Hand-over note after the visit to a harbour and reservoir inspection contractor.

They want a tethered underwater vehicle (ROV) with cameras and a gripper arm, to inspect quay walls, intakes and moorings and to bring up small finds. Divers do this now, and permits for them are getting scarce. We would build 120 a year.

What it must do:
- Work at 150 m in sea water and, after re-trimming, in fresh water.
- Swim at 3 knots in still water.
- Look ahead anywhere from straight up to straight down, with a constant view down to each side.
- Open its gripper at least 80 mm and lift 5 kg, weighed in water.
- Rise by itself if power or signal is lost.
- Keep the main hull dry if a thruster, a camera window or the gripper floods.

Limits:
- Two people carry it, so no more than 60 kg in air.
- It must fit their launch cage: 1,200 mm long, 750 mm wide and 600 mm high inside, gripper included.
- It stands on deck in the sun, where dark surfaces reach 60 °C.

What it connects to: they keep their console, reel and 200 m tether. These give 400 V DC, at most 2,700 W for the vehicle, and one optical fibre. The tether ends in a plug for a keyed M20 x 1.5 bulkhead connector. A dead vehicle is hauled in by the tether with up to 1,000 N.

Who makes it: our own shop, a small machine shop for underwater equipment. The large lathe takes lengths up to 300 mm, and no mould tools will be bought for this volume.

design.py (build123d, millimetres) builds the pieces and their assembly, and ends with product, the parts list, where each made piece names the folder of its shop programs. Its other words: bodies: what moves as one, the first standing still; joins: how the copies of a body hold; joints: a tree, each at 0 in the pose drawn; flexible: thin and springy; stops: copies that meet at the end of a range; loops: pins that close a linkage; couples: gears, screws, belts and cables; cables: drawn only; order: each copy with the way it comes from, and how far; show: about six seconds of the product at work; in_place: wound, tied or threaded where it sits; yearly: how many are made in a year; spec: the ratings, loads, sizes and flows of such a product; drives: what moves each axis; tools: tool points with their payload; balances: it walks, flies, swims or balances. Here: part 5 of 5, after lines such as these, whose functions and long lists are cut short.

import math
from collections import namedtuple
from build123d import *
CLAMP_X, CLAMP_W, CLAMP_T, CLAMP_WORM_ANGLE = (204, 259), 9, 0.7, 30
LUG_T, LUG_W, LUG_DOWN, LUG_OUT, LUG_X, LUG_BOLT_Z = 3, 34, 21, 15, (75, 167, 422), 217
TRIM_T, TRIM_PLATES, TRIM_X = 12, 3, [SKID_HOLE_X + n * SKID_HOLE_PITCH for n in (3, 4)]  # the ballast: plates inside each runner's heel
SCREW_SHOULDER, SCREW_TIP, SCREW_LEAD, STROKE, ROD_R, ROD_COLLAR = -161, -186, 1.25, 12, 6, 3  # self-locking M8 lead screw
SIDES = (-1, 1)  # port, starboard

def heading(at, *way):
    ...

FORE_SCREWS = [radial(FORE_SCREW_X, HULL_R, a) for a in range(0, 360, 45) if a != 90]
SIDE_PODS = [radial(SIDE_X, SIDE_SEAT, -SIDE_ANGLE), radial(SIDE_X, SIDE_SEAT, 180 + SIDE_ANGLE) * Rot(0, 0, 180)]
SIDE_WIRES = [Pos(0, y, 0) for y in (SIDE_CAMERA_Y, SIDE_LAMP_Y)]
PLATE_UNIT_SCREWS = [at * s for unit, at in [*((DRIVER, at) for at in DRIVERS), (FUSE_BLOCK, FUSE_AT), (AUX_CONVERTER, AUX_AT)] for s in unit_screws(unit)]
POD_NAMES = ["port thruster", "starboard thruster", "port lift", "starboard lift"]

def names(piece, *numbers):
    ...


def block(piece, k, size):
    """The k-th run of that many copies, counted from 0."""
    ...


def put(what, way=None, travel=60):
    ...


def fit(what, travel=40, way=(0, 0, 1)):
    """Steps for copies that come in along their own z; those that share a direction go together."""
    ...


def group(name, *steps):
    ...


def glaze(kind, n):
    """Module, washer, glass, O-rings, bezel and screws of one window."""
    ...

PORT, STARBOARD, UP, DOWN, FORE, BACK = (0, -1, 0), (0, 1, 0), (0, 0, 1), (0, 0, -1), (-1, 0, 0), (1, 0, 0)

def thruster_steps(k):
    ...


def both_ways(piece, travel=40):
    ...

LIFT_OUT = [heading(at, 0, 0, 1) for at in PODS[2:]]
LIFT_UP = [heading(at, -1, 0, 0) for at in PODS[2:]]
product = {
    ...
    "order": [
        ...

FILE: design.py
        put("@sleeve", FORE, 520), *fit(names("Keel screw")), *fit(names("Keel nut"), 20), *fit(names("Sleeve screw")), *fit(names("Anode", 3)), *fit(names("Anode screw", 3)),
        *(step for k in range(4) for step in thruster_steps(k)),
        *({"put": ["@" + name], "path": [list(out * 18), list(up * -300)]} for name, out, up in zip(POD_NAMES[2:], LIFT_OUT, LIFT_UP)),  # their leads hang out of the hull's open tail
        *({"put": [f"Strap-{n}"], "path": [list(out * 4), list(up * 180)]} for n, out, up in zip((1, 2), LIFT_OUT, LIFT_UP)), *fit(names("Strap screw"), 20),
        group("cold plate", put("Cold plate-1"), put([*names("Thruster driver"), "Fuse block-1", "Auxiliary converter-1"], UP), *fit(names("Unit screw")[:len(PLATE_UNIT_SCREWS)], 10)),
        group("electronics", put("Rear bulkhead-1"), put("Hull O-ring-7", FORE, 30), put("Hull O-ring-8", FORE, 20), *fit(names("Tether eye")), *fit(names("Tether connector")), *fit(names("Depth gauge")),
              *fit(names("Test plug", 5)), *fit(names("Wet socket")), *fit(names("Anode", 2)), *fit(names("Anode screw", 2)), put("Earth lug-1", FORE, 140), *fit(names("Earth screw"), 140),
              put("Main converter-1", FORE, 140), *fit(names("Converter screw"), 140), put("@cold plate", FORE, 140), *fit(names("Plate screw"), 140), put("Leak probe-2", FORE, 220)),
        put("@electronics", BACK, 250),  # its six leads to the tray are pushed through the hull ahead of it
        *fit(names("Hull washer")[len(FORE_SCREWS):], 10), *fit(names("Hull screw")[len(FORE_SCREWS):]), put("Tail cap-1", BACK, 150), *fit(names("Tail washer"), 60), *fit(names("Tail screw"), 90),
        *(group(f"side pod {n}", put(f"Side pod-{n}"), *glaze("Camera", n + 1), *glaze("Lamp", n + 2), {"put": block("Side potting", n - 1, len(SIDE_WIRES)), "in_place": "poured"},
                *fit(names("Face O-ring", 2 * n, 2 * n + 1), 10, DOWN)) for n in (1, 2)),
        group("top plate", put("Top plate-1"), put("Face O-ring-1", DOWN, 10), *fit(names("GPS aerial"))),
        group("tray", put("Tray-1"), *fit(names("Clinch nut"), 20), put("Fibre converter-1", DOWN), *fit(names("Unit screw")[len(PLATE_UNIT_SCREWS):], 10),
              *fit(names("Board post")), put("Control board-1", UP), put("Power buffer-1", UP), *fit(names("Board screw"))),
        group("band", put("Front band-1"), put("Hull O-ring-1", BACK, 35), put("Hull O-ring-2", BACK, 25), put("@top plate", UP), *fit(names("Top plate screw")),
              *(put(f"@side pod {n}", heading(at, 0, 0, 1)) for n, at in enumerate(SIDE_PODS, 1)), *fit(names("Side pod screw")), put("Leak probe-1", FORE), put("@tray", FORE, 240), *fit(names("Tray screw"), 80)),
        put("@band", FORE, 170), *fit(names("Hull washer")[:len(FORE_SCREWS)], 10), *fit(names("Hull screw")[:len(FORE_SCREWS)]),
        group("worm shaft", put("Worm-1"), *(put([f"Worm bearing inner-{n}", f"Worm bearing outer-{n}"], FORE, 120) for n in (1, 2)), put("Worm circlip-1", FORE, 110)),
        group("tilt drive", put("Tilt flange-1"), put(["Tilt motor-1", "Tilt motor shaft-1"], BACK, 30), *fit(names("Tilt motor screw")), put("@worm shaft", FORE, 30), *fit(names("Shaft set screw", 5))),
        group("tilt shaft", put("Tilt shaft-1"), put("Shaft bung-1", PORT, 12)),
        *(group(f"yoke {n}", put(f"Yoke-{n}"), *fit(names("Yoke bush", n), 15)) for n in (1, 2)),
        group("camera head", put("Head-1"), put("@tilt shaft", PORT, 100), *fit(names("Head screw"), 50), *both_ways("Small O-ring"), *glaze("Camera", 1), *glaze("Lamp", 1), *glaze("Lamp", 2),
              put("@yoke 1", PORT), put("@yoke 2", STARBOARD), *(put(name, STARBOARD, 30) for name in ("Worm wheel-1", *names("Disc spring"), *names("Clutch nut")))),
        group("nose", put("Lid-1"), put("Lid O-ring-1", BACK, 30), put("Lid O-ring-2", BACK, 20), put("Worm seal-1", BACK, 35), put("Worm seal ring-1", BACK, 30), put("@tilt drive", BACK, 130),
              *fit(names("Tilt flange screw")), *fit(names("Lid penetrator")), *fit(names("Penetrator nut"), 20), *fit(names("Anode", 1)), *fit(names("Anode screw", 1)),
              put("Worm steady-1", FORE, 50), {"put": ["@camera head"], "path": [[0, 0, 3], [-120, 0, 0]]},
              *fit(names("Yoke screw"), 20), *fit(names("Steady screw"), 30)),  # the yokes' clearance holes set the worm's mesh
        *(group(f"cheek {n}", put(f"Cheek-{n}"), {"put": [f"Float-{n}"], "in_place": "poured"}) for n in (1, 2)),
        put("@nose", FORE, 180), *fit(names("Lid screw")), put("@cheek 1", PORT, 100), put("@cheek 2", STARBOARD, 100), *fit(names("Cheek screw")), *fit(names("Rim screw")),
        put("@port thruster", PORT), put("@starboard thruster", STARBOARD), {"put": names("Hose clamp"), "in_place": "opened"},
        *({"put": block("Hose clamp worm", n, len(CLAMP_X)), "path": [[0, 0, -32], [0, 100 * k, 0]]} for n, k in enumerate(SIDES)),
        group("front bar", put("Cross bar-1"), put("Gripper lug-1", DOWN), put("Gripper socket-1", DOWN), put("Bar lever-1", UP), *fit(names("Lever peg"), 20)),
        *(group(f"skid {n}", put(f"Skid-{n}"), *(put(plate, way) for plate in block("Trim weight", n - 1, TRIM_PLATES)), *fit(block("Trim screw", n - 1, len(TRIM_X)), 55)) for n, way in ((1, STARBOARD), (2, PORT))),
        group("skids", put("@skid 1"), put("@front bar", STARBOARD), put(names("Cross bar", 2, 3), STARBOARD), put("@skid 2", STARBOARD), *fit(names("Bar washer")), *fit(names("Bar nut"))),
        put("@skids", DOWN), *({"put": block("Skid nut", n, len(LUG_X)), "path": [[0, 0, -60], [0, -30 * k, 0], [-700, 0, 0]]} for n, k in enumerate(SIDES)),
        *fit(names("Skid washer"), 10), *fit(names("Skid screw")),
        group("screw shaft", put("Lead screw-1"), *(put([f"Thrust bearing inner-{n}", f"Thrust bearing outer-{n}"], FORE) for n in (1, 2)), put("Bearing nut-1", FORE)),  # face to face
        group("gripper drive", put("Gripper flange-1"), put(["Gripper motor-1", "Gripper motor shaft-1"], BACK), *fit(names("Gripper motor screw")), put("@screw shaft", FORE),
              *fit(names("Shaft set screw", 6)), put("Push rod-1", FORE)),
        group("gripper cap", put("Gripper cap-1"), put("Gripper cap O-ring-1", FORE, 20), *fit(names("Penetrator", 3))),
        *(group(f"jaw {n}", put(f"Jaw-{n}"), put(f"Jaw bush-{n}", PORT, 20)) for n in (1, 2)),
        group("gripper", put("Gripper barrel-1"), put("Gripper O-ring-1", BACK, 20), put("@gripper drive", BACK, 140), put("Gripper tube-1", BACK, 100),
              put("Rod seal-1", FORE, 65), put("Clevis-1", FORE), *fit(names("Clevis screw")), put(names("Link", 1, 2), FORE), put(names("Link", 3, 4), FORE), put("Link pin-3", STARBOARD, 25),
              put("@jaw 1", UP), put("@jaw 2", DOWN), put(names("Pivot pin", 1, 2), PORT), put(names("Link spacer"), FORE), put(names("Link pin", 1, 2), STARBOARD),
              *fit(names("Pivot clip"), 15, FORE), *fit(names("Link clip"), 15, FORE), put("@gripper cap", BACK, 40), *fit(names("Gripper cap screw"), 10)),
        put("@gripper", FORE), *fit(names("Lock screw")), put(names("Wet plug", 1, 2, 3), BACK, 30),
    ],
    "show": [
        {"move": {"port lift": 1080, "starboard lift": -1080, "tilt": 60}, "seconds": 1.5},
        {"move": {"port thruster": 1440, "starboard thruster": -1440, "tilt": -60}, "seconds": 2},
        {"light": True, "move": {"grip": STROKE, "tilt": -45}, "seconds": 1.5},
        {"move": {"port thruster": 360, "starboard thruster": -360, "port lift": 0, "starboard lift": 0, "tilt": 0}, "seconds": 1.5},
        {"move": {"grip": 0}, "seconds": 1},
    ],
    "spec": {"grams": 60000, "size": [None, 650, 500], "volts": 400, "watts": 2700, "ip": 68,
             "loads": [{"on": "Tether eye-1", "newtons": 1000, "way": BACK}, {"on": "Handle-1", "newtons": 300, "way": UP},
                       {"on": "Clevis-1", "newtons": 235, "way": DOWN}]},  # full lift thrust, with the jaws on fixed work
}
